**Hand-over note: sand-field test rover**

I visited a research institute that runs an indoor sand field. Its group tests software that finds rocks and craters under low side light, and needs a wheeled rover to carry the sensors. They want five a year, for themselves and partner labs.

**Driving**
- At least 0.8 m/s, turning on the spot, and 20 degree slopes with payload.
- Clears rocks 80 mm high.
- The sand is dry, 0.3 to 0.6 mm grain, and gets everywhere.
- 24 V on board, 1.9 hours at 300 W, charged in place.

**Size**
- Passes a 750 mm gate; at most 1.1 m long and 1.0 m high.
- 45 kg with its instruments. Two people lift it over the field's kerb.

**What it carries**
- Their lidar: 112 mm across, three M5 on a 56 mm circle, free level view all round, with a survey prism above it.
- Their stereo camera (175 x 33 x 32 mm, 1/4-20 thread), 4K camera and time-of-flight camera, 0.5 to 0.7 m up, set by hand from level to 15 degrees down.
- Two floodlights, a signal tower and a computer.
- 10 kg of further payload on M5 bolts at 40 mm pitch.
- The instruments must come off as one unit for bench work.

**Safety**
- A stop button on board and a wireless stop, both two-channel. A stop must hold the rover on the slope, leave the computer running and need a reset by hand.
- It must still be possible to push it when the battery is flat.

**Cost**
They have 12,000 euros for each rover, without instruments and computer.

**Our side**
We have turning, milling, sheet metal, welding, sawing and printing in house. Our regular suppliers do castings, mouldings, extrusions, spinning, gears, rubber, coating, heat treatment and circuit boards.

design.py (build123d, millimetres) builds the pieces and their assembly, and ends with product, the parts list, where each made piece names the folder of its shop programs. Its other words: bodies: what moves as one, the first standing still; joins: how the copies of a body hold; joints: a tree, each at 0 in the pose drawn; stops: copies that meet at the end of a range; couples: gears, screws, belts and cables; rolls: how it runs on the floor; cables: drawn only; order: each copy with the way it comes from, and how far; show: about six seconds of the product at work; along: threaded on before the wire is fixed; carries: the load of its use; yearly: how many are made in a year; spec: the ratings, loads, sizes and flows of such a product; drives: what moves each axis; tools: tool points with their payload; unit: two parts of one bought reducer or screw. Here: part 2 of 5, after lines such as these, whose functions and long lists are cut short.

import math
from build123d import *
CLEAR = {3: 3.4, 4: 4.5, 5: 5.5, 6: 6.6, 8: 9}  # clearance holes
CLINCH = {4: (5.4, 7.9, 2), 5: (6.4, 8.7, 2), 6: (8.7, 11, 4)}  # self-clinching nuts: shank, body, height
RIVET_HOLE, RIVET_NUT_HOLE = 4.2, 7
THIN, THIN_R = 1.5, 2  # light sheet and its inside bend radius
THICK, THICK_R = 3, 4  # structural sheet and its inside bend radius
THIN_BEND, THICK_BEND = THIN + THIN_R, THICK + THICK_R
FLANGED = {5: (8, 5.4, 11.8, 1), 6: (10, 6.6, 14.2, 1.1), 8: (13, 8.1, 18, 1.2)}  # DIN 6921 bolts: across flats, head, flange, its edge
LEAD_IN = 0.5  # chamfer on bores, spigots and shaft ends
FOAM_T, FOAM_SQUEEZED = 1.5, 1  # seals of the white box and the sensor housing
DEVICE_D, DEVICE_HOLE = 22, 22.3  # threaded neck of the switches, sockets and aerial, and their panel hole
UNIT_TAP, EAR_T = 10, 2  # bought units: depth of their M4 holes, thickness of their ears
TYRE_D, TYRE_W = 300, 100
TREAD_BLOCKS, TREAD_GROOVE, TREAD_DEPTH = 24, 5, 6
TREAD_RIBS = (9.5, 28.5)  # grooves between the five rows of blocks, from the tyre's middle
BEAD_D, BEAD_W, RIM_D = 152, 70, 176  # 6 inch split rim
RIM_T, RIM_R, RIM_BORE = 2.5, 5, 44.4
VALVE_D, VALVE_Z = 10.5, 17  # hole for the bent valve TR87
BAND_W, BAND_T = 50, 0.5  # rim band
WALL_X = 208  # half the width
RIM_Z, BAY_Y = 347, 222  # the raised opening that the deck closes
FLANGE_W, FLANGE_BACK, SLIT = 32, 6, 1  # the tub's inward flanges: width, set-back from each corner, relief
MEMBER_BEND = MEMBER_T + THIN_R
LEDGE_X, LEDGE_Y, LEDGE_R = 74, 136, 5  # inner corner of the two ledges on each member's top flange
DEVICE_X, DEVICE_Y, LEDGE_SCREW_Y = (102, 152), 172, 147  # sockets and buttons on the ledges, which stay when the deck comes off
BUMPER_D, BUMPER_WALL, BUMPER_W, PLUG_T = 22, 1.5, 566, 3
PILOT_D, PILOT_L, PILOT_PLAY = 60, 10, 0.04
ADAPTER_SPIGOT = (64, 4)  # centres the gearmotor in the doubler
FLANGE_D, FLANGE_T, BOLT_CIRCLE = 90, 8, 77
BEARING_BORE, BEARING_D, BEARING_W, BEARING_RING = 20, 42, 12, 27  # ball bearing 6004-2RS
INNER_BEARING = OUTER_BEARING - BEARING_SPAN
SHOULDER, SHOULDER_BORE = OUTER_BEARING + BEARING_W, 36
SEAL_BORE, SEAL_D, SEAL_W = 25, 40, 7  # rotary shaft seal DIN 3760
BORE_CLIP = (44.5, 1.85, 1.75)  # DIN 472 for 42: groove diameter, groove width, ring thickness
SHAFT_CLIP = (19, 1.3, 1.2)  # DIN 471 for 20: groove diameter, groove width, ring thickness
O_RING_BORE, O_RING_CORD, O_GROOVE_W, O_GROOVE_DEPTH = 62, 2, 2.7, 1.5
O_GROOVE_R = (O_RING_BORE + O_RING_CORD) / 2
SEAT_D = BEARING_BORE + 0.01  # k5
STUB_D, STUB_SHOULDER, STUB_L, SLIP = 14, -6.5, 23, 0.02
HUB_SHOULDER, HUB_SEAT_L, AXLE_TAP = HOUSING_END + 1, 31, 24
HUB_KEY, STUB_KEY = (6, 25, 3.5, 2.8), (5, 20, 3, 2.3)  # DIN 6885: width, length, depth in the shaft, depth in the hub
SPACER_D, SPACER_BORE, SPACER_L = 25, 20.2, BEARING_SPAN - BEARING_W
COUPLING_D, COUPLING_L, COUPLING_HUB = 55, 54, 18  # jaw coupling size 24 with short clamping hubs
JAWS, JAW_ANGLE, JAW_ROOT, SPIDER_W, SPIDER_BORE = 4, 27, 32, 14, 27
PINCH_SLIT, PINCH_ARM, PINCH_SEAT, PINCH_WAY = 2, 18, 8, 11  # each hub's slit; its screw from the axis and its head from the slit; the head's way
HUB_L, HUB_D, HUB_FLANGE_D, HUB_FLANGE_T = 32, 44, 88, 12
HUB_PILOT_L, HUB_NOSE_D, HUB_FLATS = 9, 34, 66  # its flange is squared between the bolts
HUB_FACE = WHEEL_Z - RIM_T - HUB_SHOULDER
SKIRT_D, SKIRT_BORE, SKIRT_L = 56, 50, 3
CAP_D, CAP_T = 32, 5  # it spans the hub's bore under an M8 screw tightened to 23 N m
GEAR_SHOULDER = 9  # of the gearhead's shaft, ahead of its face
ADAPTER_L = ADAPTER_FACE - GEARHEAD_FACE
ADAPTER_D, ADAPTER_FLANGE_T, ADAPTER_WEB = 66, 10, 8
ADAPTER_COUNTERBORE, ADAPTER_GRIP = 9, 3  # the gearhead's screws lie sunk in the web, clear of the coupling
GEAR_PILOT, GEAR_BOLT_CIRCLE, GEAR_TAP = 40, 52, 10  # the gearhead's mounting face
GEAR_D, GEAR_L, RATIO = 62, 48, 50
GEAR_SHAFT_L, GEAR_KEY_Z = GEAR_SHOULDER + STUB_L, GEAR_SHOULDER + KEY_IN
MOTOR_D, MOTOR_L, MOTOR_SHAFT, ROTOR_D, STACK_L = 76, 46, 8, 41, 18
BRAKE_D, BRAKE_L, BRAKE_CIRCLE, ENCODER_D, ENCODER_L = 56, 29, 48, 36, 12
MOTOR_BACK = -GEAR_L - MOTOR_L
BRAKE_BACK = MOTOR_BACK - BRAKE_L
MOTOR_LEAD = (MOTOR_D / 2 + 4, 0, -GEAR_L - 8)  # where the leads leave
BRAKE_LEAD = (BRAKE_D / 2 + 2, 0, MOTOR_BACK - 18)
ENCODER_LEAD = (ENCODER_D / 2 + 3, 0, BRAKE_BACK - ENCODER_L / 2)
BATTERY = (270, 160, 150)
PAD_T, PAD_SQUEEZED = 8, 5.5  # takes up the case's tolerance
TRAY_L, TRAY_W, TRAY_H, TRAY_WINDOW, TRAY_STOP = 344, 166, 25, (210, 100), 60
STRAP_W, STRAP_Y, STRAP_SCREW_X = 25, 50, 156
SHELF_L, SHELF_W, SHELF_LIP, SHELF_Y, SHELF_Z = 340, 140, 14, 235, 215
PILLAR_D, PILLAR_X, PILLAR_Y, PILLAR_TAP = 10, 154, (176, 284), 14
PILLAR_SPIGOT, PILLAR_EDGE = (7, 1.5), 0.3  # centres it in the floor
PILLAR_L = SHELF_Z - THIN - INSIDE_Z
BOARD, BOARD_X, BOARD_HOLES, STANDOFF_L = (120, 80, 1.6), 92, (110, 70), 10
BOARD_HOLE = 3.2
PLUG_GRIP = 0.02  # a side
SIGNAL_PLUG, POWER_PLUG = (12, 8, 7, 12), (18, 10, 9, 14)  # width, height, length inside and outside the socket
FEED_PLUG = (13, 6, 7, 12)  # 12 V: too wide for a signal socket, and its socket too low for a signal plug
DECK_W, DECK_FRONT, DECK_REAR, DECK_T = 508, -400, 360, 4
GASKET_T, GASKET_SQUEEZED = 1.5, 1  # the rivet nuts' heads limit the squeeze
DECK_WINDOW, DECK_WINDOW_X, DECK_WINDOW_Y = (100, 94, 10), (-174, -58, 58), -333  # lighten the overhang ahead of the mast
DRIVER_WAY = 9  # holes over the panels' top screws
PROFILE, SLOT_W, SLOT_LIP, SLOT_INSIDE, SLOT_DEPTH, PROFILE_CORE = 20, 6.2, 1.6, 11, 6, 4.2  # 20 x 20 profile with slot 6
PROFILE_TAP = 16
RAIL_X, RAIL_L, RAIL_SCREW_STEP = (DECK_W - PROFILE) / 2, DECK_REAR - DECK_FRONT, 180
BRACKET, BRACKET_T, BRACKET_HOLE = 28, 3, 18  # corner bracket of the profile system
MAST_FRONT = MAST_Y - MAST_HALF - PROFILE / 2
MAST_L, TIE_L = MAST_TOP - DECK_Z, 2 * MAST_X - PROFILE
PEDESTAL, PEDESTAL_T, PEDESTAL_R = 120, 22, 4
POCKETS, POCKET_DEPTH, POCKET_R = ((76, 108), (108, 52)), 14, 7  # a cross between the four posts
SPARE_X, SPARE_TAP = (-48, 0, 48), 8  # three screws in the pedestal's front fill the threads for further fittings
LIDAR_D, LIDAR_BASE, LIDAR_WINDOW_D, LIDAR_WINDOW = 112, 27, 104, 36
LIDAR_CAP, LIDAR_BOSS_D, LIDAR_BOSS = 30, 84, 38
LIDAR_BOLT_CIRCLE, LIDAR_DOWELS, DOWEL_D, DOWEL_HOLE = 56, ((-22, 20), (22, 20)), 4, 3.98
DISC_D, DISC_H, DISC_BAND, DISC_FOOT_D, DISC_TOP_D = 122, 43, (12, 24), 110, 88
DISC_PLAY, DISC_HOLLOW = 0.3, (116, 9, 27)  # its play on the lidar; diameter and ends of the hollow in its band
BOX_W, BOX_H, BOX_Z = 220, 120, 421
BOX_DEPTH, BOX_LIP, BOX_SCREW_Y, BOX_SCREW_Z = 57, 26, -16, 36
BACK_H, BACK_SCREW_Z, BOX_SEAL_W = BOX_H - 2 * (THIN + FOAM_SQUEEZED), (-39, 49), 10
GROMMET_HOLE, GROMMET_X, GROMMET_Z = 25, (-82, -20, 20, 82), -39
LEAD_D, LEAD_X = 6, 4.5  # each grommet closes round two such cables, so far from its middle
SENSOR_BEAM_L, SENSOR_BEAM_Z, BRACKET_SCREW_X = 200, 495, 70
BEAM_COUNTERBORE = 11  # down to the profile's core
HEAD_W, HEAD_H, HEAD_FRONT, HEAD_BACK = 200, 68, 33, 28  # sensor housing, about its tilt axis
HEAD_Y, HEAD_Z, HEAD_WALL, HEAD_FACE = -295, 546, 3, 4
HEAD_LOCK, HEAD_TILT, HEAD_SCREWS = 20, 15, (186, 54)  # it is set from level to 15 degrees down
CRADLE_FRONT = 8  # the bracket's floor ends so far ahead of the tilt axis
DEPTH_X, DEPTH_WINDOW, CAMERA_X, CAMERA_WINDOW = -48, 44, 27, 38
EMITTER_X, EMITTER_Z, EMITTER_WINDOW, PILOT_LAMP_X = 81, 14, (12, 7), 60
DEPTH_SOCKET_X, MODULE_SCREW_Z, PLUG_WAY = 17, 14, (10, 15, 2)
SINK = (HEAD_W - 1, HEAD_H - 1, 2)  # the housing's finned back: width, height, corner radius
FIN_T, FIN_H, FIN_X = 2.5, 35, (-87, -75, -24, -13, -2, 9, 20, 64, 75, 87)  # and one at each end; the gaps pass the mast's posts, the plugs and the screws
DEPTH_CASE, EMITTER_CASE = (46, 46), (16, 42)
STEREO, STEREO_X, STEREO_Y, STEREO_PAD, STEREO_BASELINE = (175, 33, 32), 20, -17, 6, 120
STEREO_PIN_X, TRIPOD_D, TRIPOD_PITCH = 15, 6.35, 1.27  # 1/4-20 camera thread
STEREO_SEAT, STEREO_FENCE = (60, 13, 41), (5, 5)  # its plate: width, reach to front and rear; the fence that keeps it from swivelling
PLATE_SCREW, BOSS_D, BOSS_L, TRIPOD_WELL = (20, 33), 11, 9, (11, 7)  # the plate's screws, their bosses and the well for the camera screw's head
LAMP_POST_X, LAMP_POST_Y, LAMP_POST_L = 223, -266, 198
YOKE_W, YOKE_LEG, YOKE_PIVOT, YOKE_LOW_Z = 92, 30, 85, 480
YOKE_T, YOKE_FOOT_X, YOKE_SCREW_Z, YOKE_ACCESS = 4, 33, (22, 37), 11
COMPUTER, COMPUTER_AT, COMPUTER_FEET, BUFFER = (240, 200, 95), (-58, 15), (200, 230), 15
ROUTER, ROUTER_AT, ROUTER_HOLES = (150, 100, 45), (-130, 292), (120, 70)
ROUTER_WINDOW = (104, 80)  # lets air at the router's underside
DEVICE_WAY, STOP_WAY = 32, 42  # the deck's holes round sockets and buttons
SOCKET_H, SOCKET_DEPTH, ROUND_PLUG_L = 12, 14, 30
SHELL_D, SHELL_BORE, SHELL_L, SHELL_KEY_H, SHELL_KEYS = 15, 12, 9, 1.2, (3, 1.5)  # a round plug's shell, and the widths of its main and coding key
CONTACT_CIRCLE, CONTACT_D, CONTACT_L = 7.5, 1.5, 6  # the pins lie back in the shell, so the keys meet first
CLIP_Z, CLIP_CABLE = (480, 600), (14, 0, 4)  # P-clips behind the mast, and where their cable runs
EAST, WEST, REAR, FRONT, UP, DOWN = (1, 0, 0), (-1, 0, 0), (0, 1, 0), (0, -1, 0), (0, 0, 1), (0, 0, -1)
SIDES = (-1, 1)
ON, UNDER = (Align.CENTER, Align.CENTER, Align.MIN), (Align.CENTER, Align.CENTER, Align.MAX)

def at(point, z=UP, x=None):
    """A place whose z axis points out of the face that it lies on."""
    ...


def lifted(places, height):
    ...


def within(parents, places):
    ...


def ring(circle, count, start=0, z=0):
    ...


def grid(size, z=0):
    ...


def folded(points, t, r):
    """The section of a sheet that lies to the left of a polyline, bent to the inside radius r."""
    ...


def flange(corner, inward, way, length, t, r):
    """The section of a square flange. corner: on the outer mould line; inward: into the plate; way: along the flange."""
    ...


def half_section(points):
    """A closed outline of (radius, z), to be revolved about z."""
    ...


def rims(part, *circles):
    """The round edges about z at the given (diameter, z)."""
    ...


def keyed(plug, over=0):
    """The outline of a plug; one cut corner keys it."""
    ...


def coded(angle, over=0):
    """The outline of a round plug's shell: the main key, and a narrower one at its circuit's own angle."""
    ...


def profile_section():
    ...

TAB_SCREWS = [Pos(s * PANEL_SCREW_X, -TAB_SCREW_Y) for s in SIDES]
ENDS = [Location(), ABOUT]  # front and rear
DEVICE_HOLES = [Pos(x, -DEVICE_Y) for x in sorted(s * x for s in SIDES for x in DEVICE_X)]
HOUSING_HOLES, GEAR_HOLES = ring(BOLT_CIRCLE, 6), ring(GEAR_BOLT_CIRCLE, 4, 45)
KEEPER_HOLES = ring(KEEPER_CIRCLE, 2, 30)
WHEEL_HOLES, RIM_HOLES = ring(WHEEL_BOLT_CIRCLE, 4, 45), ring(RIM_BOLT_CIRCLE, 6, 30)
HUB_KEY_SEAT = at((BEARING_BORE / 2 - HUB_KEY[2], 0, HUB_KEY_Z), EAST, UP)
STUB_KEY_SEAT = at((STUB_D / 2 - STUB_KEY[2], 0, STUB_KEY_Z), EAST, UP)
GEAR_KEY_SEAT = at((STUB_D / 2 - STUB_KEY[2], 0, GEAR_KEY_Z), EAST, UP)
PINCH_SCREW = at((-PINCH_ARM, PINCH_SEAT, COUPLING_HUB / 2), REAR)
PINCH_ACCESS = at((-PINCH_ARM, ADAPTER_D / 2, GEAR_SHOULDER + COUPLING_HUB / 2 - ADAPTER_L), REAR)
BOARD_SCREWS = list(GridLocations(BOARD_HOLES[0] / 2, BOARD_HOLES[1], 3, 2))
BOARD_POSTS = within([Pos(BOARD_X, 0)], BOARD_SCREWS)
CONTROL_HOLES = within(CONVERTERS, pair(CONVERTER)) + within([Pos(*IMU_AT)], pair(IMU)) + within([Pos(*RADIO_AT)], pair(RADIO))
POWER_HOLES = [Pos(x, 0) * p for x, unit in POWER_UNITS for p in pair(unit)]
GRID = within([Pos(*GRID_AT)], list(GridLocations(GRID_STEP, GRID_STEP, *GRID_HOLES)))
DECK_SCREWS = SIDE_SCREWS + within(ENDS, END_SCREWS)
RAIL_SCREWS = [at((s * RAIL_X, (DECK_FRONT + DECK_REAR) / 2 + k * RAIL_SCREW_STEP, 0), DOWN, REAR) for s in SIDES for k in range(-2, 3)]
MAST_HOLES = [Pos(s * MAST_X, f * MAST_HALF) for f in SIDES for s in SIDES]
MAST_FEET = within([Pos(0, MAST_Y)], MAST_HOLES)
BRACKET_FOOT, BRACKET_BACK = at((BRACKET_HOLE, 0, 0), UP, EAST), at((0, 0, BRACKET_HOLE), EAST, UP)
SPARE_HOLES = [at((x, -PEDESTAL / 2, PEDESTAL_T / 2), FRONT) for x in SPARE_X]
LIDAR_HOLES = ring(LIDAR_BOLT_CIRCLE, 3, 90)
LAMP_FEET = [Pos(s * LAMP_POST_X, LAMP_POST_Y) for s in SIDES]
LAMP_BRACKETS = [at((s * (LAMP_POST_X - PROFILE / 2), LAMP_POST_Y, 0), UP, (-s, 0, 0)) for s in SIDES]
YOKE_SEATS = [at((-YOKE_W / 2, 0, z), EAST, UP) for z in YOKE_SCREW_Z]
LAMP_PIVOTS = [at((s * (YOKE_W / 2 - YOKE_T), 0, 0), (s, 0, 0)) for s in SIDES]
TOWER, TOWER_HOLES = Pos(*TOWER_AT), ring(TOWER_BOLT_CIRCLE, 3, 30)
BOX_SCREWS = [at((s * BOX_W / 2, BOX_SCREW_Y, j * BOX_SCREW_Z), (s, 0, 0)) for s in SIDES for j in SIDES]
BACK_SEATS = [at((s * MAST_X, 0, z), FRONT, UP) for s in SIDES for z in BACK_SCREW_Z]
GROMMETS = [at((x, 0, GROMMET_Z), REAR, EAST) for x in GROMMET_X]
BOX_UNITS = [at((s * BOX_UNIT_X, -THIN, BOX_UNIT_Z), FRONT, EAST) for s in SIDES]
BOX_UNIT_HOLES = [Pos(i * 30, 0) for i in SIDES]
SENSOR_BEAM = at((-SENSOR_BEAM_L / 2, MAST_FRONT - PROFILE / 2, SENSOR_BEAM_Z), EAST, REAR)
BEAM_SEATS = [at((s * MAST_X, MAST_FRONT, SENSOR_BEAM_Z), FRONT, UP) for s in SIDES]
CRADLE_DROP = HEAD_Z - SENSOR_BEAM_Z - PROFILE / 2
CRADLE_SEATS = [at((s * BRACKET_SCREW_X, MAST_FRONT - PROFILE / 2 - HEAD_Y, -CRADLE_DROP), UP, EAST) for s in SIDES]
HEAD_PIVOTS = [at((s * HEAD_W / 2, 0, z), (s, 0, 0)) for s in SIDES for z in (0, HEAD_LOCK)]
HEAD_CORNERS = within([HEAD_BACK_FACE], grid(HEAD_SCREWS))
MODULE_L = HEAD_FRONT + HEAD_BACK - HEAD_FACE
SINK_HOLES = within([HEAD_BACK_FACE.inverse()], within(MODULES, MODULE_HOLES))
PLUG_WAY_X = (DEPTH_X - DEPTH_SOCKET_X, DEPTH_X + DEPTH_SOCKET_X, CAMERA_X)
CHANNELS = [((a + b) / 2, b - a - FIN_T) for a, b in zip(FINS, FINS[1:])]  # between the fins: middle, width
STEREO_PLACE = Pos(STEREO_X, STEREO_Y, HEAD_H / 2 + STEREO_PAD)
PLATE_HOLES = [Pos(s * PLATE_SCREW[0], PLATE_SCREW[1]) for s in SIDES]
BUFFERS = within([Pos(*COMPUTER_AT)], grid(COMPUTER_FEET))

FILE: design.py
def make_axle():
    """The collar stops the outer bearing and the hub, and is the seal's hardened track."""
    stub, seat = STUB_D - SLIP, BEARING_BORE - SLIP
    start, end = STUB_SHOULDER - STUB_L, HUB_SHOULDER + HUB_SEAT_L
    with BuildPart() as axle:
        revolve(half_section([(0, start), (stub / 2, start), (stub / 2, STUB_SHOULDER), (SEAT_D / 2, STUB_SHOULDER), (SEAT_D / 2, SHOULDER),
                              (SEAL_BORE / 2, SHOULDER), (SEAL_BORE / 2, HUB_SHOULDER), (seat / 2, HUB_SHOULDER), (seat / 2, end), (0, end)]), Axis.Z)
        chamfer(rims(axle.part, (stub, start), (SEAT_D, STUB_SHOULDER), (SEAL_BORE, HUB_SHOULDER), (seat, end)), LEAD_IN)
        with BuildSketch(Plane.XY.offset(INNER_BEARING)):  # circlip groove
            Circle(SEAL_BORE / 2)
            Circle(SHAFT_CLIP[0] / 2, mode=Mode.SUBTRACT)
        extrude(amount=-SHAFT_CLIP[1], mode=Mode.SUBTRACT)
        for place, key in ((HUB_KEY_SEAT, HUB_KEY), (STUB_KEY_SEAT, STUB_KEY)):
            with BuildSketch(Plane(place)):
                SlotOverall(key[1], key[0])
            extrude(amount=key[0], mode=Mode.SUBTRACT)
        with Locations((0, 0, end)):
            Hole(8 / 2, AXLE_TAP)  # M8
    return axle.part


def make_bearing_spacer():
    with BuildPart() as spacer:
        Cylinder(SPACER_D / 2, SPACER_L, align=ON)
        Hole(SPACER_BORE / 2)
        chamfer(rims(spacer.part, (SPACER_BORE, 0), (SPACER_BORE, SPACER_L)), LEAD_IN)
    return spacer.part


def make_motor_adapter():
    """Sits in the doubler by its spigot, centres the gearhead on the bearing housing's pilot and takes the six bolts."""
    with BuildPart() as adapter:
        Cylinder(FLANGE_D / 2, ADAPTER_FLANGE_T, align=UNDER)
        Cylinder(ADAPTER_D / 2, ADAPTER_L, align=UNDER)
        Cylinder(ADAPTER_SPIGOT[0] / 2, ADAPTER_SPIGOT[1], align=ON)
        Hole(GEAR_PILOT / 2)
        Hole(PILOT_D / 2, ADAPTER_L - ADAPTER_WEB)
        chamfer(rims(adapter.part, (PILOT_D, ADAPTER_SPIGOT[1]), ADAPTER_SPIGOT, (FLANGE_D, 0), (FLANGE_D, -ADAPTER_FLANGE_T), (ADAPTER_D, -ADAPTER_L),
                     (GEAR_PILOT, -ADAPTER_L)), LEAD_IN)
        with Locations(*HOUSING_HOLES):
            Hole(6 / 2, ADAPTER_FLANGE_T)  # M6
        with Locations(*KEEPER_HOLES):
            Hole(4 / 2, ADAPTER_FLANGE_T)  # M4
        with Locations(*GEAR_HOLES):
            CounterBoreHole(CLEAR[5] / 2, ADAPTER_COUNTERBORE / 2, ADAPTER_L - ADAPTER_GRIP)
        with Locations(PINCH_ACCESS):
            Hole(PINCH_WAY / 2, ADAPTER_D / 4)
    return adapter.part


def make_hub():
    """Its skirt runs over the housing's nose and sheds sand before it reaches the seal."""
    back, step = HUB_FACE - HUB_FLANGE_T, HUB_FACE + HUB_PILOT_L
    with BuildPart() as hub:
        revolve(half_section([(BEARING_BORE / 2, 0), (SKIRT_BORE / 2, 0), (SKIRT_BORE / 2, back - SKIRT_L), (SKIRT_D / 2, back - SKIRT_L), (SKIRT_D / 2, back),
                              (HUB_FLANGE_D / 2, back), (HUB_FLANGE_D / 2, HUB_FACE), (HUB_D / 2, HUB_FACE), (HUB_D / 2, step), (HUB_NOSE_D / 2, step),
                              (HUB_NOSE_D / 2, HUB_L), (BEARING_BORE / 2, HUB_L)]), Axis.Z)
        chamfer(rims(hub.part, (BEARING_BORE, 0), (BEARING_BORE, HUB_L), (HUB_NOSE_D, HUB_L), (HUB_D, step), (HUB_FLANGE_D, HUB_FACE), (HUB_FLANGE_D, back),
                     (SKIRT_D, back - SKIRT_L), (SKIRT_BORE, back - SKIRT_L)), LEAD_IN)
        Box(HUB_FLATS, HUB_FLATS, 2 * HUB_L, mode=Mode.INTERSECT)
        Box(BEARING_BORE / 2 + HUB_KEY[3], HUB_KEY[0], HUB_L, align=(Align.MIN, Align.CENTER, Align.MIN), mode=Mode.SUBTRACT)
        with Locations(*WHEEL_HOLES):
            Hole(8 / 2)  # M8
    return hub.part


def make_hub_cap():
    with BuildPart() as cap:
        Cylinder(CAP_D / 2, CAP_T, align=ON)
        Hole(CLEAR[8] / 2)
        chamfer(rims(cap.part, (CAP_D, CAP_T)), LEAD_IN)
    return cap.part


def make_rim_half():
    """Two alike, back to back, make the split rim. They are anodised, so that the bolts clamp metal and no paint."""
    line = [(RIM_BORE / 2, 0), (BEAD_D / 2, 0), (BEAD_D / 2, BEAD_W / 2), (RIM_D / 2, BEAD_W / 2)]
    with BuildPart() as rim:
        revolve(Plane.XZ * folded(line, RIM_T, RIM_R), Axis.Z)
        with Locations(*WHEEL_HOLES):
            Hole(CLEAR[8] / 2)
        with Locations(*RIM_HOLES):
            Hole(CLEAR[6] / 2)
        with Locations(at((BEAD_D / 2, 0, VALVE_Z), EAST)):
            Hole(VALVE_D / 2, 2 * RIM_T)
    return rim.part


# ---------------------------------------------------------------- inside the tub
def make_battery_tray():
    end = BATTERY[0] / 2 + 0.3 + THIN
    with BuildPart() as tray:
        line = [(-TRAY_W / 2, TRAY_H), (-TRAY_W / 2, 0), (TRAY_W / 2, 0), (TRAY_W / 2, TRAY_H)]
        extrude(Plane.YZ * folded(line, THIN, THIN_R), TRAY_L / 2, both=True)
        with BuildSketch():
            RectangleRounded(*TRAY_WINDOW, 10)
            with Locations(*[(s * TRAY_L / 2, 0) for s in SIDES]):
                Rectangle(TRAY_L - 2 * (end - THIN_BEND - 1), TRAY_STOP + 2 * THIN)
        extrude(amount=THIN, mode=Mode.SUBTRACT)
        for s in SIDES:  # a stop at each end of the battery
            extrude(flange((s * end, 0, 0), (-s, 0, 0), UP, TRAY_H, THIN, THIN_R), TRAY_STOP / 2, both=True)
        with Locations(*grid((2 * STRAP_SCREW_X, 2 * STRAP_Y))):
            Hole(CLEAR[5] / 2, THIN)
    return tray.part


def make_battery_pad():
    with BuildPart() as pad:
        with BuildSketch():
            RectangleRounded(BATTERY[0] - 10, BATTERY[1] - 10, 5)
            RectangleRounded(*TRAY_WINDOW, 10, mode=Mode.SUBTRACT)
        extrude(amount=PAD_T)
    return pad.part


def make_battery_strap():
    leg, top = BATTERY[0] / 2 + 0.3, PAD_SQUEEZED + BATTERY[2]
    with BuildPart() as strap:
        line = [(-TRAY_L / 2, 0), (-leg, 0), (-leg, top), (leg, top), (leg, 0), (TRAY_L / 2, 0)]
        extrude(Plane.XZ * folded(line, THICK, THICK_R), STRAP_W / 2, both=True)
        with Locations(*[(s * STRAP_SCREW_X, 0) for s in SIDES]):
            Hole(CLEAR[5] / 2, THICK)
    return strap.part


def make_pillar():
    with BuildPart() as pillar:
        Cylinder(PILLAR_D / 2, PILLAR_L, align=ON)
        Cylinder(PILLAR_SPIGOT[0] / 2, PILLAR_SPIGOT[1], align=UNDER)
        chamfer(rims(pillar.part, (PILLAR_D, PILLAR_L), (PILLAR_SPIGOT[0], -PILLAR_SPIGOT[1])), PILLAR_EDGE)
        with Locations((0, 0, -PILLAR_SPIGOT[1]), (0, 0, PILLAR_L)):
            Hole(5 / 2, PILLAR_TAP)  # M5
    return pillar.part


def shelf_section():
    return Plane.YZ * folded([(SHELF_W / 2, -SHELF_LIP), (SHELF_W / 2, 0), (-SHELF_W / 2, 0), (-SHELF_W / 2, -SHELF_LIP)], THIN, THIN_R)


def make_control_shelf():
    with BuildPart() as shelf:
        extrude(shelf_section(), SHELF_L / 2, both=True)
        with Locations(*[(s * PILLAR_X, SHELF_Y - y) for s in SIDES for y in PILLAR_Y]):
            Hole(CLEAR[5] / 2, THIN)
        with Locations(*CONTROL_HOLES):
            Hole(CLEAR[4] / 2, THIN)
        with Locations(*BOARD_POSTS):
            Hole(CLEAR[3] / 2, THIN)
    return shelf.part


def make_power_shelf():
    with BuildPart() as shelf:
        extrude(shelf_section(), SHELF_L / 2, both=True)
        with Locations(*[(s * PILLAR_X, y - SHELF_Y) for s in SIDES for y in PILLAR_Y]):
            Hole(CLEAR[5] / 2, THIN)
        with Locations(*POWER_HOLES):
            Hole(CLEAR[4] / 2, THIN)
    return shelf.part


def make_control_board():
    with BuildPart() as board:
        Box(*BOARD, align=ON)
        with Locations(*BOARD_SCREWS):
            Hole(BOARD_HOLE / 2)
    return board.part


# ---------------------------------------------------------------- deck
def make_deck_gasket():
    """Lies on the tub's flanges and the cross members, and rings each socket and button."""
    with BuildPart() as gasket:
        with BuildSketch():
            RectangleRounded(2 * (WALL_X - THICK_BEND), 2 * (BAY_Y - MEMBER_BEND), 5)
            RectangleRounded(2 * (WALL_X - FLANGE_W), 2 * LEDGE_Y, LEDGE_R, mode=Mode.SUBTRACT)
            RectangleRounded(2 * LEDGE_X, 2 * (BAY_Y - FLANGE_W), LEDGE_R, mode=Mode.SUBTRACT)
            with Locations(*DECK_SCREWS):
                Circle(11 / 2, mode=Mode.SUBTRACT)  # round the rivet nuts' heads
            with Locations(*within(ENDS, DEVICE_HOLES)):
                Circle(DEVICE_WAY / 2, mode=Mode.SUBTRACT)
            with Locations((DEVICE_X[1], DEVICE_Y)):
                Circle(STOP_WAY / 2, mode=Mode.SUBTRACT)
        extrude(amount=GASKET_T)
    return gasket.part


def make_deck():
    """No lead passes it: with five plugs pulled it lifts off over the sockets and buttons."""
    with BuildPart() as deck:
        with BuildSketch():
            with Locations((0, (DECK_FRONT + DECK_REAR) / 2)):
                RectangleRounded(DECK_W, RAIL_L, 3)
            with Locations(ROUTER_AT):
                RectangleRounded(*ROUTER_WINDOW, 8, mode=Mode.SUBTRACT)
            with Locations(*[(x, DECK_WINDOW_Y) for x in DECK_WINDOW_X]):
                RectangleRounded(*DECK_WINDOW, mode=Mode.SUBTRACT)
        extrude(amount=-DECK_T)
        with Locations(*DECK_SCREWS, *RAIL_SCREWS, *MAST_FEET, *LAMP_FEET, *GRID):
            Hole(CLEAR[5] / 2, DECK_T)
        with Locations(*within(LAMP_BRACKETS, [BRACKET_FOOT])):
            Hole(CLINCH[5][0] / 2, DECK_T)
        with Locations(*within([TOWER], TOWER_HOLES), *BUFFERS, *within([Pos(*ROUTER_AT)], grid(ROUTER_HOLES))):
            Hole(CLEAR[4] / 2, DECK_T)
        with Locations(*within(ENDS, DEVICE_HOLES)):
            Hole(DEVICE_WAY / 2, DECK_T)
        with Locations(*within(ENDS, TAB_SCREWS)):
            Hole(DRIVER_WAY / 2, DECK_T)
        with Locations((DEVICE_X[1], DEVICE_Y)):
            Hole(STOP_WAY / 2, DECK_T)
    return deck.part


def make_side_rail():
    with BuildPart() as rail:
        extrude(profile_section(), RAIL_L)
    return rail.part


def make_mast_post():
    with BuildPart() as post:
        extrude(profile_section(), MAST_L)
        with Locations((0, 0, 0), (0, 0, MAST_L)):
            Hole(5 / 2, PROFILE_TAP)  # M5
    return post.part


def make_mast_tie():
    with BuildPart() as tie:
        extrude(profile_section(), TIE_L)
    return tie.part


def make_lamp_post():
    with BuildPart() as post:
        extrude(profile_section(), LAMP_POST_L)
        with Locations((0, 0, 0), (0, 0, LAMP_POST_L)):
            Hole(5 / 2, PROFILE_TAP)  # M5
    return post.part


def make_sensor_beam():
    with BuildPart() as beam:
        extrude(profile_section(), SENSOR_BEAM_L)
        with Locations(*within([SENSOR_BEAM.inverse()], lifted(BEAM_SEATS, PROFILE))):
            CounterBoreHole(CLEAR[5] / 2, BEAM_COUNTERBORE / 2, SLOT_DEPTH, PROFILE)
    return beam.part


def make_mast_pedestal():
    with BuildPart() as pedestal:
        with BuildSketch():
            RectangleRounded(PEDESTAL, PEDESTAL, PEDESTAL_R)
        extrude(amount=PEDESTAL_T)
        with BuildSketch():
            for pocket in POCKETS:
                RectangleRounded(*pocket, POCKET_R)
        extrude(amount=POCKET_DEPTH, mode=Mode.SUBTRACT)
        with Locations(*MAST_HOLES, *LIDAR_HOLES):
            Hole(CLEAR[5] / 2)
        with Locations(*LIDAR_DOWELS):
            Hole(DOWEL_HOLE / 2)
        with Locations(*SPARE_HOLES):
            Hole(5 / 2, SPARE_TAP)  # M5
    return pedestal.part


def make_mast_disc():
    """A rounded cap over the lidar's top, which carries the prism."""
    bore, boss = LIDAR_WINDOW_D / 2 + DISC_PLAY, LIDAR_BOSS_D / 2 + DISC_PLAY
    hollow, low, high = DISC_HOLLOW
    with BuildPart() as disc:
        with BuildSketch(Plane.XZ):
            with BuildLine():
                Polyline((DISC_TOP_D / 2, DISC_H), (CLEAR[8] / 2, DISC_H), (CLEAR[8] / 2, LIDAR_BOSS), (boss, LIDAR_BOSS), (boss, LIDAR_CAP + DISC_PLAY),
                         (bore, LIDAR_CAP + DISC_PLAY), (bore, 0), (DISC_FOOT_D / 2, 0))
                TangentArc((DISC_D / 2, DISC_BAND[0]), (DISC_FOOT_D / 2, 0), tangent=(0, -1))
                Line((DISC_D / 2, DISC_BAND[0]), (DISC_D / 2, DISC_BAND[1]))
                TangentArc((DISC_D / 2, DISC_BAND[1]), (DISC_TOP_D / 2, DISC_H), tangent=(0, 1))
            make_face()
        revolve(axis=Axis.Z)
        with Locations((0, 0, low)):
            Cylinder(hollow / 2, high - low, align=ON, mode=Mode.SUBTRACT)
    return disc.part

def make_box_back():
    half = BOX_W / 2 - THIN
    with BuildPart() as back:
        extrude(folded([(half, -BOX_LIP), (half, 0), (-half, 0), (-half, -BOX_LIP)], THIN, THIN_R), BACK_H / 2, both=True)
        with Locations(*BOX_SCREWS):
            Hole(CLINCH[4][0] / 2, 2 * THIN)
        with Locations(*BACK_SEATS):
            Hole(CLEAR[5] / 2, THIN)
        with Locations(*within(BOX_UNITS, BOX_UNIT_HOLES)):
            Hole(CLEAR[4] / 2, THIN)
        with Locations(*GROMMETS):
            Hole(GROMMET_HOLE / 2, THIN)
    return back.part


def make_box_cover():
    """The white box: a face with four folded sides, which widen behind their bends to close the corners."""
    x, z, wing = BOX_W / 2, BOX_H / 2, BOX_DEPTH - THIN_BEND - 2
    with BuildPart() as cover:
        with BuildSketch(Plane.XZ.offset(BOX_DEPTH)):
            Rectangle(BOX_W - 2 * THIN_BEND, BOX_H - 2 * THIN_BEND)
        extrude(amount=-THIN)
        for s in SIDES:
            extrude(flange((s * x, -BOX_DEPTH, 0), (-s, 0, 0), REAR, BOX_DEPTH, THIN, THIN_R), z - THIN_BEND - 1, both=True)
            extrude(flange((0, -BOX_DEPTH, s * z), (0, 0, -s), REAR, BOX_DEPTH, THIN, THIN_R), x - THIN_BEND - 1, both=True)
            with Locations((s * (x - THIN / 2), -wing / 2, 0)):
                Box(THIN, wing, BOX_H - 2 * THIN - 0.8)
            with Locations((0, -wing / 2, s * (z - THIN / 2))):
                Box(BOX_W - 2 * THIN - 0.8, wing, THIN)
        with Locations(*[at((i * (x - THIN_BEND), -BOX_DEPTH, j * (z - THIN_BEND)), FRONT) for i in SIDES for j in SIDES]):
            Hole(1, THIN)  # corner reliefs
        with Locations(*BOX_SCREWS):
            Hole(CLEAR[4] / 2, THIN)
    return cover.part


def make_box_seal():
    """Closes the slit between the cover and the upper or lower edge of its back"""
    with BuildPart() as seal:
        with BuildSketch():
            Rectangle(BOX_W - 2 * THIN - 1, BOX_SEAL_W)
        extrude(amount=FOAM_T)
    return seal.part


def make_camera_bracket():
    """The sensor housing tilts between its cheeks; a second screw in an arc locks each side."""
    half, top, rear = HEAD_W / 2 + THICK, HEAD_H / 2 - 2, MAST_FRONT - HEAD_Y - 1
    with BuildPart() as bracket:
        line = [(-half, top), (-half, -CRADLE_DROP), (half, -CRADLE_DROP), (half, top)]
        extrude(Plane.XZ.offset(-rear) * folded(line, THICK, THICK_R), rear + HEAD_FRONT, dir=FRONT)
        fillet(bracket.edges().filter_by(Axis.X).group_by(Axis.Z)[-1], 4)
        with Locations((0, -CRADLE_FRONT, -CRADLE_DROP)):  # the housing's chin dips here
            Box(2 * half, HEAD_FRONT, THICK_BEND + 2, align=(Align.CENTER, Align.MAX, Align.MIN), mode=Mode.SUBTRACT)
        with BuildSketch(Plane.YZ):
            Circle(CLEAR[5] / 2)
            with BuildLine(mode=Mode.PRIVATE) as swing:
                CenterArc((0, 0), HEAD_LOCK, 90, HEAD_TILT)
            SlotArc(swing.wire(), CLEAR[5])
        extrude(amount=half, both=True, mode=Mode.SUBTRACT)
        with Locations(*CRADLE_SEATS):
            Hole(CLEAR[5] / 2, THICK)
    return bracket.part


def make_sensor_housing():
    front, inside = Plane.XZ.offset(HEAD_FRONT), Plane.XZ.offset(HEAD_FRONT - HEAD_FACE)
    roof = STEREO_PLACE * Pos(0, 0, -STEREO_PAD)
    with BuildPart() as housing:
        with BuildSketch(front):
            RectangleRounded(HEAD_W, HEAD_H, 4)
        extrude(amount=-HEAD_FRONT - HEAD_BACK)
        with BuildSketch(inside):
            RectangleRounded(HEAD_W - 2 * HEAD_WALL, HEAD_H - 2 * HEAD_WALL, 2)
            with Locations(*grid(HEAD_SCREWS)):  # corner posts for the back's inserts
                RectangleRounded(10, 10, 3, mode=Mode.SUBTRACT)
            with Locations(*[(s * (HEAD_W / 2 - 5), HEAD_LOCK / 2) for s in SIDES]):  # pads for the tilt screws' inserts
                Rectangle(10, HEAD_LOCK + 14, mode=Mode.SUBTRACT)
        extrude(amount=-MODULE_L, mode=Mode.SUBTRACT)
        with BuildSketch(front):  # sunk front panel
            RectangleRounded(HEAD_W - 10, HEAD_H - 10, 3)
        extrude(amount=-1.5, mode=Mode.SUBTRACT)
        with BuildSketch(front):  # windows
            with Locations((DEPTH_X, 0)):
                RectangleRounded(DEPTH_WINDOW, DEPTH_WINDOW, 2)
            with Locations((CAMERA_X, 0)):
                Circle(CAMERA_WINDOW / 2)
            with Locations(*grid((2 * EMITTER_X, 2 * EMITTER_Z))):
                RectangleRounded(*EMITTER_WINDOW, 1)
        extrude(amount=-HEAD_FACE, mode=Mode.SUBTRACT)
        with Locations(*[at((PILOT_LAMP_X, -HEAD_FRONT, j * EMITTER_Z), FRONT) for j in SIDES]):
            Hole(3, HEAD_FACE - 1.5)  # two dimples beside the lens
        with Locations(*within([roof], PLATE_HOLES)):
            Cylinder(BOSS_D / 2, BOSS_L, align=UNDER)
            Hole(5 / 2, BOSS_L - 1.5)  # M4 inserts of the stereo camera's plate
        with Locations(roof):
            Cylinder(TRIPOD_WELL[0] / 2 + 2, BOSS_L, align=UNDER)
            Hole(TRIPOD_WELL[0] / 2, TRIPOD_WELL[1])
        with Locations(*HEAD_PIVOTS):
            Hole(6 / 2 - PLUG_GRIP, 10)  # M5 inserts
        with Locations(*HEAD_CORNERS):
            Hole(4 / 2, 8)  # M3 inserts
    return housing.part


def make_stereo_plate():
    """Comes off with the stereo camera, by two screws behind it; a pin and a fence locate the camera"""
    width, front, rear = STEREO_SEAT
    with BuildPart() as plate:
        with BuildSketch():
            with Locations((0, (rear - front) / 2)):
                RectangleRounded(width, front + rear, 4)
        extrude(amount=-STEREO_PAD)
        with Locations((0, STEREO[1] / 2 + 0.3)):
            Box(width, *STEREO_FENCE, align=(Align.CENTER, Align.MIN, Align.MIN))
        with Locations((STEREO_PIN_X, 0)):
            Cylinder(2, 3, align=ON)
        Hole(CLEAR[6] / 2)
        with Locations(*PLATE_HOLES):
            Hole(CLEAR[4] / 2)
    return plate.part


def make_window_seal():
    """The modules press it against the housing's front, and it hugs the lens barrel"""
    with BuildPart() as seal:
        with BuildSketch():
            RectangleRounded(2 * EMITTER_X + EMITTER_CASE[0] + 1, HEAD_SCREWS[1] - 2, 2)
            with Locations(*grid(HEAD_SCREWS)):
                RectangleRounded(11, 11, 3, mode=Mode.SUBTRACT)
            with Locations((DEPTH_X, 0)):
                RectangleRounded(DEPTH_WINDOW - 1, DEPTH_WINDOW - 1, 2, mode=Mode.SUBTRACT)
            with Locations((CAMERA_X, 0)):
                Circle(CAMERA_WINDOW / 2 - 0.75, mode=Mode.SUBTRACT)
            with Locations(*grid((2 * EMITTER_X, 2 * EMITTER_Z))):
                RectangleRounded(EMITTER_WINDOW[0] - 1, EMITTER_WINDOW[1] - 1, 1, mode=Mode.SUBTRACT)
        extrude(amount=FOAM_T)
    return seal.part


def make_sensor_back():
    """Carries the camera modules on thermal paste. With its upright fins the head sheds 0.75 W a kelvin, and their 15 W warm it by 20"""
    with BuildPart() as back:
        with BuildSketch():
            RectangleRounded(*SINK)
        extrude(amount=THICK + FIN_H)
        for x, width in CHANNELS:
            with Locations((x, 0, THICK)):
                Box(width, SINK[1], FIN_H, align=ON, mode=Mode.SUBTRACT)
        with BuildSketch():
            with Locations(*[(x, 0) for x in PLUG_WAY_X]):
                RectangleRounded(*PLUG_WAY)  # the plugs pass here, and the modules close the holes
        extrude(amount=THICK, mode=Mode.SUBTRACT)
        with Locations(*grid(HEAD_SCREWS)):
            Hole(CLEAR[3] / 2, THICK)
        with Locations(*SINK_HOLES):
            Hole(CLEAR[4] / 2, THICK)
    return back.part


def make_lamp_yoke():
    """Stands on a post by its foot, or hangs beside one by a leg."""
    half, top = YOKE_W / 2, YOKE_PIVOT + 12
    with BuildPart() as yoke:
        extrude(Plane.XZ * folded([(-half, top), (-half, 0), (half, 0), (half, top)], YOKE_T, THICK_R), YOKE_LEG / 2, both=True)
        fillet(yoke.edges().filter_by(Axis.X).group_by(Axis.Z)[-1], 12)
        with Locations(*within([Pos(0, 0, YOKE_PIVOT)], LAMP_PIVOTS)):
            Hole(CLEAR[6] / 2, YOKE_T)
        with Locations(*YOKE_SEATS, (YOKE_FOOT_X, 0, 0)):
            Hole(CLEAR[5] / 2, YOKE_T)
        with Locations(*lifted(YOKE_SEATS, YOKE_W)):
            Hole(YOKE_ACCESS / 2, YOKE_T)  # for the driver
    return yoke.part


# ---------------------------------------------------------------- bought: fasteners
def make_screw(d, length, head="button", washer=0):
    """ISO 7380 button or ISO 4762 cap head; the origin is under the head, or under its captive washer."""
    across, high, key = {"button": {3: (5.7, 1.65, 2), 4: (7.6, 2.2, 2.5), 5: (9.5, 2.75, 3), 6: (10.5, 3.3, 4)},
                         "cap": {5: (8.5, 5, 4), 6: (10, 6, 5), 8: (13, 8, 6), TRIPOD_D: (9.5, 6.35, 4.76)}}[head][d]
    top = washer + high
    with BuildPart() as screw:
        Cylinder(d / 2, length - washer, align=UNDER)
        chamfer(rims(screw.part, (d, washer - length)), min(0.12 * d, 0.6))
        Cylinder(across / 2, top, align=ON)
        if head == "button":
            fillet(rims(screw.part, (across, top)), 0.85 * high)
        else:
            chamfer(rims(screw.part, (across, top)), 0.08 * d)
        if washer:
            Cylinder(d, washer, align=ON)
        with BuildSketch(Plane.XY.offset(top)):
            RegularPolygon(key / 2, 6, major_radius=False)
        extrude(amount=-0.55 * high, mode=Mode.SUBTRACT)
    return screw.part


def make_flanged(d, length=0):
    """A DIN 6921 bolt or, without a length, the DIN 6923 nut."""
    across, high, wide, edge = FLANGED[d]
    with BuildPart() as flanged:
        with BuildSketch():
            RegularPolygon(across / 2, 6, major_radius=False)
        extrude(amount=high if length else d)
        revolve(half_section([(0, 0), (wide / 2, 0), (wide / 2, edge), (across / 2 - 0.5, 2 * edge), (0, 2 * edge)]), Axis.Z)
        if length:
            Cylinder(d / 2, length, align=UNDER)
            chamfer(rims(flanged.part, (d, -length)), 0.6)
        else:
            Hole(d / 2)
    return flanged.part


def make_nut(across, high, d):
    with BuildPart() as nut:
        with BuildSketch():
            RegularPolygon(across / 2, 6, major_radius=False)
            Circle(d / 2, mode=Mode.SUBTRACT)
        extrude(amount=high)
    return nut.part


def make_lock_nut():
    with BuildPart() as nut:
        with BuildSketch():
            RegularPolygon(8 / 2, 6, major_radius=False)
        extrude(amount=4.7)
        Cylinder(7.5 / 2, 6.2, align=ON)
        Hole(5 / 2)
    return nut.part


def make_clinch_nut(d):
    shank, body, high = CLINCH[d]
    with BuildPart() as nut:
        Cylinder(body / 2, high, align=ON)
        Cylinder(shank / 2, 0.9, align=UNDER)
        Hole(d / 2)
    return nut.part


def make_rivet_nut():
    with BuildPart() as nut:
        Cylinder(10 / 2, GASKET_SQUEEZED, align=ON)
        Cylinder(RIVET_NUT_HOLE / 2, 12, align=UNDER)
        Hole(5 / 2)
        Hole(5.6 / 2, 6.5)  # the neck that folds
    return nut.part


def make_rivet(grip):
    with BuildPart() as rivet:
        with BuildSketch(Plane.XZ):
            with BuildLine():
                TangentArc((0, 2.4), (3.5, 0), tangent=(1, 0))
                Polyline((3.5, 0), (2, 0), (2, -grip), (3.5, -grip))
                TangentArc((0, -grip - 2.4), (3.5, -grip), tangent=(1, 0))
                Line((0, -grip - 2.4), (0, 2.4))
            make_face()
        revolve(axis=Axis.Z)
    return rivet.part


def make_slot_nut():
    """Its shoulders lie on z = 0 and the slot runs along x; a sprung ball on the slot's floor keeps it where it is put."""
    with BuildPart() as nut:
        with BuildSketch(Plane.YZ.offset(-4)):
            Polygon((-5, 0), (-5, -2.1), (-4, -3.1), (4, -3.1), (5, -2.1), (5, 0), (2.9, 0), (2.9, 1.3), (-2.9, 1.3), (-2.9, 0), align=None)
        extrude(amount=12)
        with Locations((5.3, 0, SLOT_LIP - SLOT_DEPTH + 1.5)):
            Sphere(1.5)
        Hole(5 / 2)
    return nut.part


def make_corner_bracket():
    with BuildPart() as bracket:
        with BuildSketch(Plane.XZ):
            Polygon((0, 0), (BRACKET, 0), (BRACKET, BRACKET_T), (BRACKET_T, BRACKET), (0, BRACKET), align=None)
        extrude(amount=PROFILE / 2, both=True)
        with Locations((BRACKET_T, 0, BRACKET_T)):
            Box(BRACKET, PROFILE - 4, BRACKET, align=(Align.MIN, Align.CENTER, Align.MIN), mode=Mode.SUBTRACT)
        with Locations(BRACKET_FOOT, BRACKET_BACK):
            Hole(CLEAR[5] / 2, BRACKET_T)
    return bracket.part


def make_sleeve(outside, bore, length, align=ON):
    """Bearing rings, threaded inserts and self-clinching standoffs."""
    with BuildPart() as sleeve:
        Cylinder(outside / 2, length, align=align)
        Hole(bore / 2)
    return sleeve.part


def make_dowel():
    with BuildPart() as dowel:
        Cylinder(DOWEL_D / 2, 12, align=ON)
        chamfer(dowel.edges().filter_by(GeomType.CIRCLE), 0.4)
    return dowel.part


def make_key(key):
    with BuildPart() as bar:
        with BuildSketch():
            SlotOverall(key[1], key[0])
        extrude(amount=key[0])
        chamfer(bar.faces().filter_by(Axis.Z).edges(), 0.3)
    return bar.part


def make_bore_circlip():
    outer = BORE_CLIP[0] / 2
    with BuildPart() as clip:
        with BuildSketch():
            Circle(outer)
            with Locations((0, -0.8)):
                Circle(outer - 3.3, mode=Mode.SUBTRACT)
            with Locations(*[(s * 6, -17.9) for s in SIDES]):  # lugs with their plier holes
                Circle(2.6)
                Circle(1.25, mode=Mode.SUBTRACT)
            Rectangle(7.1, outer, align=(Align.CENTER, Align.MAX), mode=Mode.SUBTRACT)
        extrude(amount=BORE_CLIP[2])
    return clip.part


def make_shaft_circlip():
    inner = SHAFT_CLIP[0] / 2
    with BuildPart() as clip:
        with BuildSketch():
            with Locations((0, 0.5)):
                Circle(inner + 2.1)
            with Locations(*[(s * 3.7, -10.8) for s in SIDES]):  # lugs with their plier holes
                Circle(2)
                Circle(1, mode=Mode.SUBTRACT)
            Circle(inner, mode=Mode.SUBTRACT)
            Rectangle(3.6, 2 * inner, align=(Align.CENTER, Align.MAX), mode=Mode.SUBTRACT)
        extrude(amount=SHAFT_CLIP[2])
    return clip.part


def make_o_ring():
    with BuildPart() as o_ring:
        Torus(O_GROOVE_R, O_RING_CORD / 2)
    return o_ring.part


def make_shaft_seal():
    """The air side with the dust lip lies on z = 0."""
    r, h, w = SEAL_BORE / 2, (SEAL_D - SEAL_BORE) / 2, SEAL_W
    case = [(0.93, 0), (1, 0.1), (1, 0.9), (0.93, 1), (0.76, 1), (0.72, 0.95), (0.72, 0.28)]
    lip = [(0.3, 0.28), (0.25, 0.42), (0.36, 0.6), (0.36, 0.88), (0.23, 0.95), (0, 0.72), (0.2, 0.2), (0, 0.1), (0, 0.04), (0.22, 0)]
    with BuildPart() as seal:
        revolve(half_section([(r + a * h, b * w) for a, b in case] + [(r + a * w, b * w) for a, b in lip]), Axis.Z)
    return seal.part


def make_standoff():
    with BuildPart() as standoff:
        Cylinder(0.59 * 5.5, STANDOFF_L, align=ON)
        chamfer(standoff.edges().filter_by(GeomType.CIRCLE), 0.08 * 5.5)
        with BuildSketch():
            RegularPolygon(5.5 / 2, 6, major_radius=False, rotation=30)
        extrude(amount=STANDOFF_L, mode=Mode.INTERSECT)
        Hole(3 / 2)  # M3
    return standoff.part


def make_buffer():
    with BuildPart() as buffer:
        Cylinder(BUFFER / 2, BUFFER, align=ON)
        with Locations((0, 0, 0), (0, 0, BUFFER)):
            Hole(4 / 2, 5)  # M4
    return buffer.part


def make_grommet():
    with BuildPart() as grommet:
        with Locations((0, 0, 1), (0, 0, -THIN - 1)):
            Cylinder(GROMMET_HOLE / 2 + 3, 2)
        fillet(grommet.edges().filter_by(GeomType.CIRCLE), 0.8)
        Cylinder(GROMMET_HOLE / 2, THIN, align=UNDER)
        with GridLocations(2 * LEAD_X, 0, 2, 1):
            Hole(LEAD_D / 2)
    return grommet.part


def make_cable_clip():
    with BuildPart() as clip:
        with BuildSketch(Plane.XZ):
            with Locations(CLIP_CABLE[::2]):
                Circle(CLIP_CABLE[2])
            with Locations((-6, 0)):
                Rectangle(CLIP_CABLE[0] + 6, EAR_T, align=Align.MIN)
            with Locations(CLIP_CABLE[::2]):
                Circle(LEAD_D / 2, mode=Mode.SUBTRACT)
        extrude(amount=6, both=True)
        Hole(CLEAR[5] / 2)
    return clip.part


def make_tube_plug():
    bore = BUMPER_D / 2 - BUMPER_WALL
    with BuildPart() as plug:
        Cylinder(BUMPER_D / 2, PLUG_T, align=ON)
        fillet(rims(plug.part, (BUMPER_D, PLUG_T)), 2)
        Cylinder(bore - 2, 13, align=UNDER)
        with Locations(*[(0, 0, -z) for z in (3, 7, 11)]):
            Cylinder(bore + PLUG_GRIP, 1.5, align=UNDER)  # ribs
    return plug.part


def make_deck_socket(contacts, angle):
    """The panel's outer face lies on z = 0."""
    with BuildPart() as socket:
        Cylinder(27 / 2, 3, align=ON)
        Cylinder(20 / 2, SOCKET_H, align=ON)
        Cylinder(DEVICE_D / 2, SOCKET_DEPTH, align=UNDER)
        extrude(Plane.XY.offset(SOCKET_H) * coded(angle), -SHELL_L, mode=Mode.SUBTRACT)
        Cylinder(SHELL_BORE / 2 - 0.1, SOCKET_H, align=ON)  # the insulator
        with Locations(*ring(CONTACT_CIRCLE, contacts, z=SOCKET_H)):
            Hole(CONTACT_D / 2, CONTACT_L + 1)
    return socket.part


def make_round_plug(contacts, angle):
    with BuildPart() as plug:
        Cylinder(23 / 2, 12, align=ON)  # the sleeve that unlatches it
        Cylinder(18 / 2, ROUND_PLUG_L, align=ON)
        chamfer(rims(plug.part, (18, ROUND_PLUG_L)), 4)
        extrude(coded(angle, PLUG_GRIP), -SHELL_L)
        Cylinder(SHELL_BORE / 2, SHELL_L, align=UNDER, mode=Mode.SUBTRACT)
        with Locations(*ring(CONTACT_CIRCLE, contacts)):
            Cylinder(CONTACT_D / 2, CONTACT_L, align=UNDER)
    return plug.part


def make_plug(plug):
    with BuildPart() as body:
        extrude(keyed(plug, PLUG_GRIP), -plug[2])
        Box(plug[0] + 1, plug[1] + 1, plug[3], align=ON)
        chamfer(body.edges().group_by(Axis.Z)[-1], 1)
    return body.part


# ---------------------------------------------------------------- bought: tyre and gearmotor
def make_tyre():
    r, w, seat, bead, flank = TYRE_D / 2, TYRE_W / 2, BEAD_D / 2, BEAD_W / 2, RIM_D / 2
    crown = lambda z: r - 7 * (z / (w - 6)) ** 2
    with BuildPart() as tyre:
        with BuildSketch(Plane.XZ):
            with BuildLine():
                for s in SIDES:
                    Polyline((flank + 2, s * (bead - 7)), (seat, s * (bead - 9)), (seat, s * (bead - RIM_R)), (seat + RIM_R, s * bead), (flank + 1, s * bead))
                    ThreePointArc((flank + 1, s * bead), (r - 28, s * w), (crown(w - 6), s * (w - 6)))
                    ThreePointArc((flank + 2, s * (bead - 7)), (r - 32, s * (w - 5)), (r - 16, s * (w - 12)))
                ThreePointArc((crown(w - 6), 6 - w), (r, 0), (crown(w - 6), w - 6))
                ThreePointArc((r - 16, 12 - w), (r - 11, 0), (r - 16, w - 12))
            make_face()
            with Locations(*[(crown(z), s * z) for z in TREAD_RIBS for s in SIDES]):
                Rectangle(2 * TREAD_DEPTH, TREAD_GROOVE, mode=Mode.SUBTRACT)
        revolve(axis=Axis.Z)
        inner, outer = TREAD_RIBS
        rows = [(-inner, inner, 0.5), (inner, outer, 0), (-outer, -inner, 0), (outer, w + 2, 0.5), (-w - 2, -outer, 0.5)]
        for low, high, shift in rows:  # the cross grooves of neighbouring rows are staggered
            floor = crown(max(abs(low), abs(high))) - TREAD_DEPTH + 1.5
            with Locations(*ring(2 * floor, TREAD_BLOCKS, shift * 360 / TREAD_BLOCKS, (low + high) / 2)):
                Box(r - floor + 1, TREAD_GROOVE + 2, high - low - 1, align=(Align.MIN, Align.CENTER, Align.CENTER), mode=Mode.SUBTRACT)
    return tyre.part


def make_inner_tube():
    r, w, seat, bead, flank = TYRE_D / 2, TYRE_W / 2, BEAD_D / 2, BEAD_W / 2, RIM_D / 2
    with BuildPart() as tube:
        for gap, mode in ((BAND_T, Mode.ADD), (2, Mode.SUBTRACT)):
            with BuildSketch(Plane.XZ):
                with BuildLine():
                    for s in SIDES:
                        Line((seat + gap, s * (bead - 9 - gap)), (flank + 2, s * (bead - 7 - 1.5 * gap)))
                        ThreePointArc((flank + 2, s * (bead - 7 - 1.5 * gap)), (r - 32, s * (w - 5 - gap)), (r - 16 - gap, s * (w - 12 - gap)))
                    ThreePointArc((r - 16 - gap, 12 + gap - w), (r - 11 - gap, 0), (r - 16 - gap, w - 12 - gap))
                    Line((seat + gap, 9 + gap - bead), (seat + gap, bead - 9 - gap))
                make_face()
            revolve(axis=Axis.Z, mode=mode)
        with Locations(at((seat + 1.5, 0, VALVE_Z), WEST)):  # the valve TR87: foot, bent stem and cap
            Cylinder(10 / 2, 6, align=ON)
        with BuildLine(Plane.XZ) as stem:
            FilletPolyline((seat, VALVE_Z), (seat - 16, VALVE_Z), (seat - 16, VALVE_Z + 18), radius=9)
        with BuildSketch(stem.wire() ^ 0):
            Circle(6 / 2)
        sweep()
        with Locations((seat - 16, 0, VALVE_Z + 16)):
            Cylinder(8 / 2, 10, align=ON)
    return tube.part


def make_rim_band():
    """Covers the rim's seam and the inner half's valve hole."""
    with BuildPart() as band:
        Cylinder(BEAD_D / 2 + BAND_T, BAND_W)
        Hole(BEAD_D / 2)
        with Locations(at((BEAD_D / 2, 0, VALVE_Z), EAST)):
            Hole(VALVE_D / 2, RIM_T)
    return band.part


def jaws(start, clear=0):
    """The section of one coupling hub's jaws."""
    with BuildSketch() as section:
        with PolarLocations(0, JAWS, start):
            Polygon((0, 0), *[Vector(COUPLING_D, 0).rotate(Axis.Z, s * JAW_ANGLE / 2) for s in SIDES], align=None)
        Circle(COUPLING_D / 2, mode=Mode.INTERSECT)
        Circle(JAW_ROOT / 2 - clear, mode=Mode.SUBTRACT)
    return section.sketch


def make_coupling():
    """One hub of the jaw coupling, which takes up what the gearhead's shaft and the axle are out of line. Its screw draws the slit shut."""
    tip = (COUPLING_L + SPIDER_W) / 2
    with BuildPart() as hub:
        Cylinder(COUPLING_D / 2, COUPLING_HUB, align=ON)
        Hole(STUB_D / 2)
        chamfer(rims(hub.part, (COUPLING_D, 0), (STUB_D, 0)), LEAD_IN)
        extrude(Plane.XY.offset(COUPLING_HUB) * jaws(90 / JAWS), tip - COUPLING_HUB)
        chamfer(hub.edges().group_by(Axis.Z)[-1].filter_by(GeomType.LINE), 1)
        Box(STUB_D / 2 + STUB_KEY[3], STUB_KEY[0], COUPLING_HUB, align=(Align.MIN, Align.CENTER, Align.MIN), mode=Mode.SUBTRACT)
        Box(COUPLING_D / 2, PINCH_SLIT, COUPLING_HUB, align=(Align.MAX, Align.CENTER, Align.MIN), mode=Mode.SUBTRACT)
        with Locations(PINCH_SCREW):
            Cylinder(PINCH_WAY / 2, COUPLING_D / 2, align=ON, mode=Mode.SUBTRACT)
            Hole(CLEAR[6] / 2, PINCH_SEAT)
            Hole(6 / 2, COUPLING_D)  # M6
    return hub.part


def make_coupling_spider():
    with BuildPart() as spider:
        Cylinder(COUPLING_D / 2 - 0.5, SPIDER_W)
        Hole(SPIDER_BORE / 2)
        for s in SIDES:
            extrude(jaws(s * 90 / JAWS, 0.5), SPIDER_W, both=True, mode=Mode.SUBTRACT)
    return spider.part


def make_gearhead_case():
    with BuildPart() as case:
        Cylinder(GEAR_D / 2, GEAR_L, align=UNDER)
        Cylinder(GEAR_PILOT / 2 - SLIP, 2, align=ON)
        chamfer(rims(case.part, (GEAR_D, 0), (GEAR_PILOT - 2 * SLIP, 2)), LEAD_IN)
        Hole(17.06 / 2)  # output bearing
        with Locations((0, 0, -14)):
            Cylinder(50 / 2, GEAR_L, align=UNDER, mode=Mode.SUBTRACT)  # ring gear
        with Locations(*GEAR_HOLES):
            Hole(5 / 2, GEAR_TAP)  # M5
    return case.part


def make_gearhead_output():
    with BuildPart() as output:
        revolve(half_section([(0, GEAR_SHAFT_L), (STUB_D / 2 - LEAD_IN, GEAR_SHAFT_L), ((STUB_D - SLIP) / 2, GEAR_SHAFT_L - LEAD_IN), ((STUB_D - SLIP) / 2, GEAR_SHOULDER),
                              (20 / 2, GEAR_SHOULDER), (20 / 2, 2.1), (17 / 2, 2.1), (17 / 2, -14.1), (47 / 2, -14.1), (47 / 2, -20), (0, -20)]), Axis.Z)
        with Locations(*ring(31, 3, z=-20)):
            Cylinder(17 / 2, 20, align=UNDER)  # the planets on their carrier
        with BuildSketch(Plane(GEAR_KEY_SEAT)):
            SlotOverall(STUB_KEY[1], STUB_KEY[0])
        extrude(amount=STUB_KEY[0], mode=Mode.SUBTRACT)
    return output.part


def make_motor_case():
    with BuildPart() as case:
        with Locations((0, 0, -GEAR_L)):
            Cylinder(MOTOR_D / 2, MOTOR_L, align=UNDER)
        chamfer(case.edges().filter_by(GeomType.CIRCLE), 2)
        with Locations(at(MOTOR_LEAD, EAST)):
            Cylinder(5.5, 6, align=UNDER)
        with Locations((0, 0, -GEAR_L - 5)):
            Cylinder(MOTOR_D / 2 - 3, MOTOR_L - 10, align=UNDER, mode=Mode.SUBTRACT)
        Hole(MOTOR_SHAFT / 2 + 0.03, -MOTOR_BACK)  # the rotor's bearings
    return case.part


def make_motor_stator():
    middle = -GEAR_L - MOTOR_L / 2
    with BuildPart() as stator:
        with BuildSketch(Plane.XY.offset(middle)):
            Circle(MOTOR_D / 2 - 3)
            Circle(ROTOR_D / 2 + 0.5, mode=Mode.SUBTRACT)
        extrude(amount=STACK_L / 2, both=True)
        with Locations((0, 0, middle)):
            with PolarLocations(ROTOR_D / 2 + 7, 12):
                Box(9, 10, STACK_L + 10)  # coils
    return stator.part


def make_motor_rotor():
    with BuildPart() as rotor:
        with Locations((0, 0, -21)):
            Cylinder(MOTOR_SHAFT / 2, -21 - BRAKE_BACK + ENCODER_L - 3, align=UNDER)
            Cylinder(13.8 / 2, 20, align=UNDER)  # sun wheel
        with Locations((0, 0, -GEAR_L - MOTOR_L / 2)):
            Cylinder(ROTOR_D / 2, STACK_L)
    return rotor.part


def make_brake_body():
    with BuildPart() as body:
        with Locations((0, 0, BRAKE_BACK)):
            Cylinder(BRAKE_D / 2, BRAKE_L - 8.15, align=ON)
        chamfer(rims(body.part, (BRAKE_D, BRAKE_BACK)), LEAD_IN)
        with Locations(*ring(BRAKE_CIRCLE, 3, 60, BRAKE_BACK - 3)):
            Cylinder(5.5 / 2, BRAKE_L + 3, align=ON)  # three screws in their sleeves
        with Locations(at(BRAKE_LEAD, EAST)):
            Cylinder(3, 4, align=UNDER)
        Hole(15 / 2, -BRAKE_BACK)
    return body.part


def make_brake_armature():
    with BuildPart() as plate:
        with BuildSketch(Plane.XY.offset(MOTOR_BACK - 5.05)):
            Circle(BRAKE_D / 2 - 0.5)
            Circle(15 / 2, mode=Mode.SUBTRACT)
            with Locations(*ring(BRAKE_CIRCLE, 3, 60)):
                Circle(5.6 / 2, mode=Mode.SUBTRACT)
        extrude(amount=-3.1)
    return plate.part


def make_brake_disc():
    with BuildPart() as disc:
        with Locations((0, 0, MOTOR_BACK - 0.05)):
            Cylinder(40 / 2, 4.95, align=UNDER)
            Cylinder(14 / 2, 10, align=UNDER)
        Hole(MOTOR_SHAFT / 2, -BRAKE_BACK)
    return disc.part


def make_encoder_case():
    with BuildPart() as case:
        with Locations((0, 0, BRAKE_BACK)):
            Cylinder(ENCODER_D / 2, ENCODER_L, align=UNDER)
        fillet(rims(case.part, (ENCODER_D, BRAKE_BACK - ENCODER_L)), 1.5)
        with Locations(at(ENCODER_LEAD, EAST)):
            Cylinder(3.5, 4.5, align=UNDER)
        with Locations((0, 0, BRAKE_BACK)):
            Cylinder(ENCODER_D / 2 - 2, ENCODER_L - 2, align=UNDER, mode=Mode.SUBTRACT)
    return case.part


def make_encoder_disc():
    with BuildPart() as disc:
        with Locations((0, 0, BRAKE_BACK - 3)):
            Cylinder(12 / 2, 5, align=UNDER)
            Cylinder(ENCODER_D / 2 - 4, 0.6, align=UNDER)
        Hole(MOTOR_SHAFT / 2, ENCODER_L - BRAKE_BACK)
    return disc.part


# ---------------------------------------------------------------- bought: electrics and sensors
def make_unit(size, holes, signal=(), power=(), feed=(), fins=0):
    """A cased unit on z = 0, with M4 holes below, keyed sockets and cooling grooves on top."""
    with BuildPart() as unit:
        Box(*size, align=ON)
        fillet(unit.edges().filter_by(Axis.Z), 2)
        chamfer(unit.edges().group_by(Axis.Z)[-1], 0.8)
        if fins:
            with Locations((0, 0, size[2])):
                with GridLocations(size[0] / (fins + 1), 0, fins, 1):
                    Box(size[0] / (fins + 1) / 2, size[1], size[2] / 6, align=UNDER, mode=Mode.SUBTRACT)
        with Locations(*holes):
            Hole(4 / 2, UNIT_TAP)
        for places, plug in ((signal, SIGNAL_PLUG), (power, POWER_PLUG), (feed, FEED_PLUG)):
            for place in places:
                extrude(Plane(place) * keyed(plug), -plug[2], mode=Mode.SUBTRACT)
    return unit.part
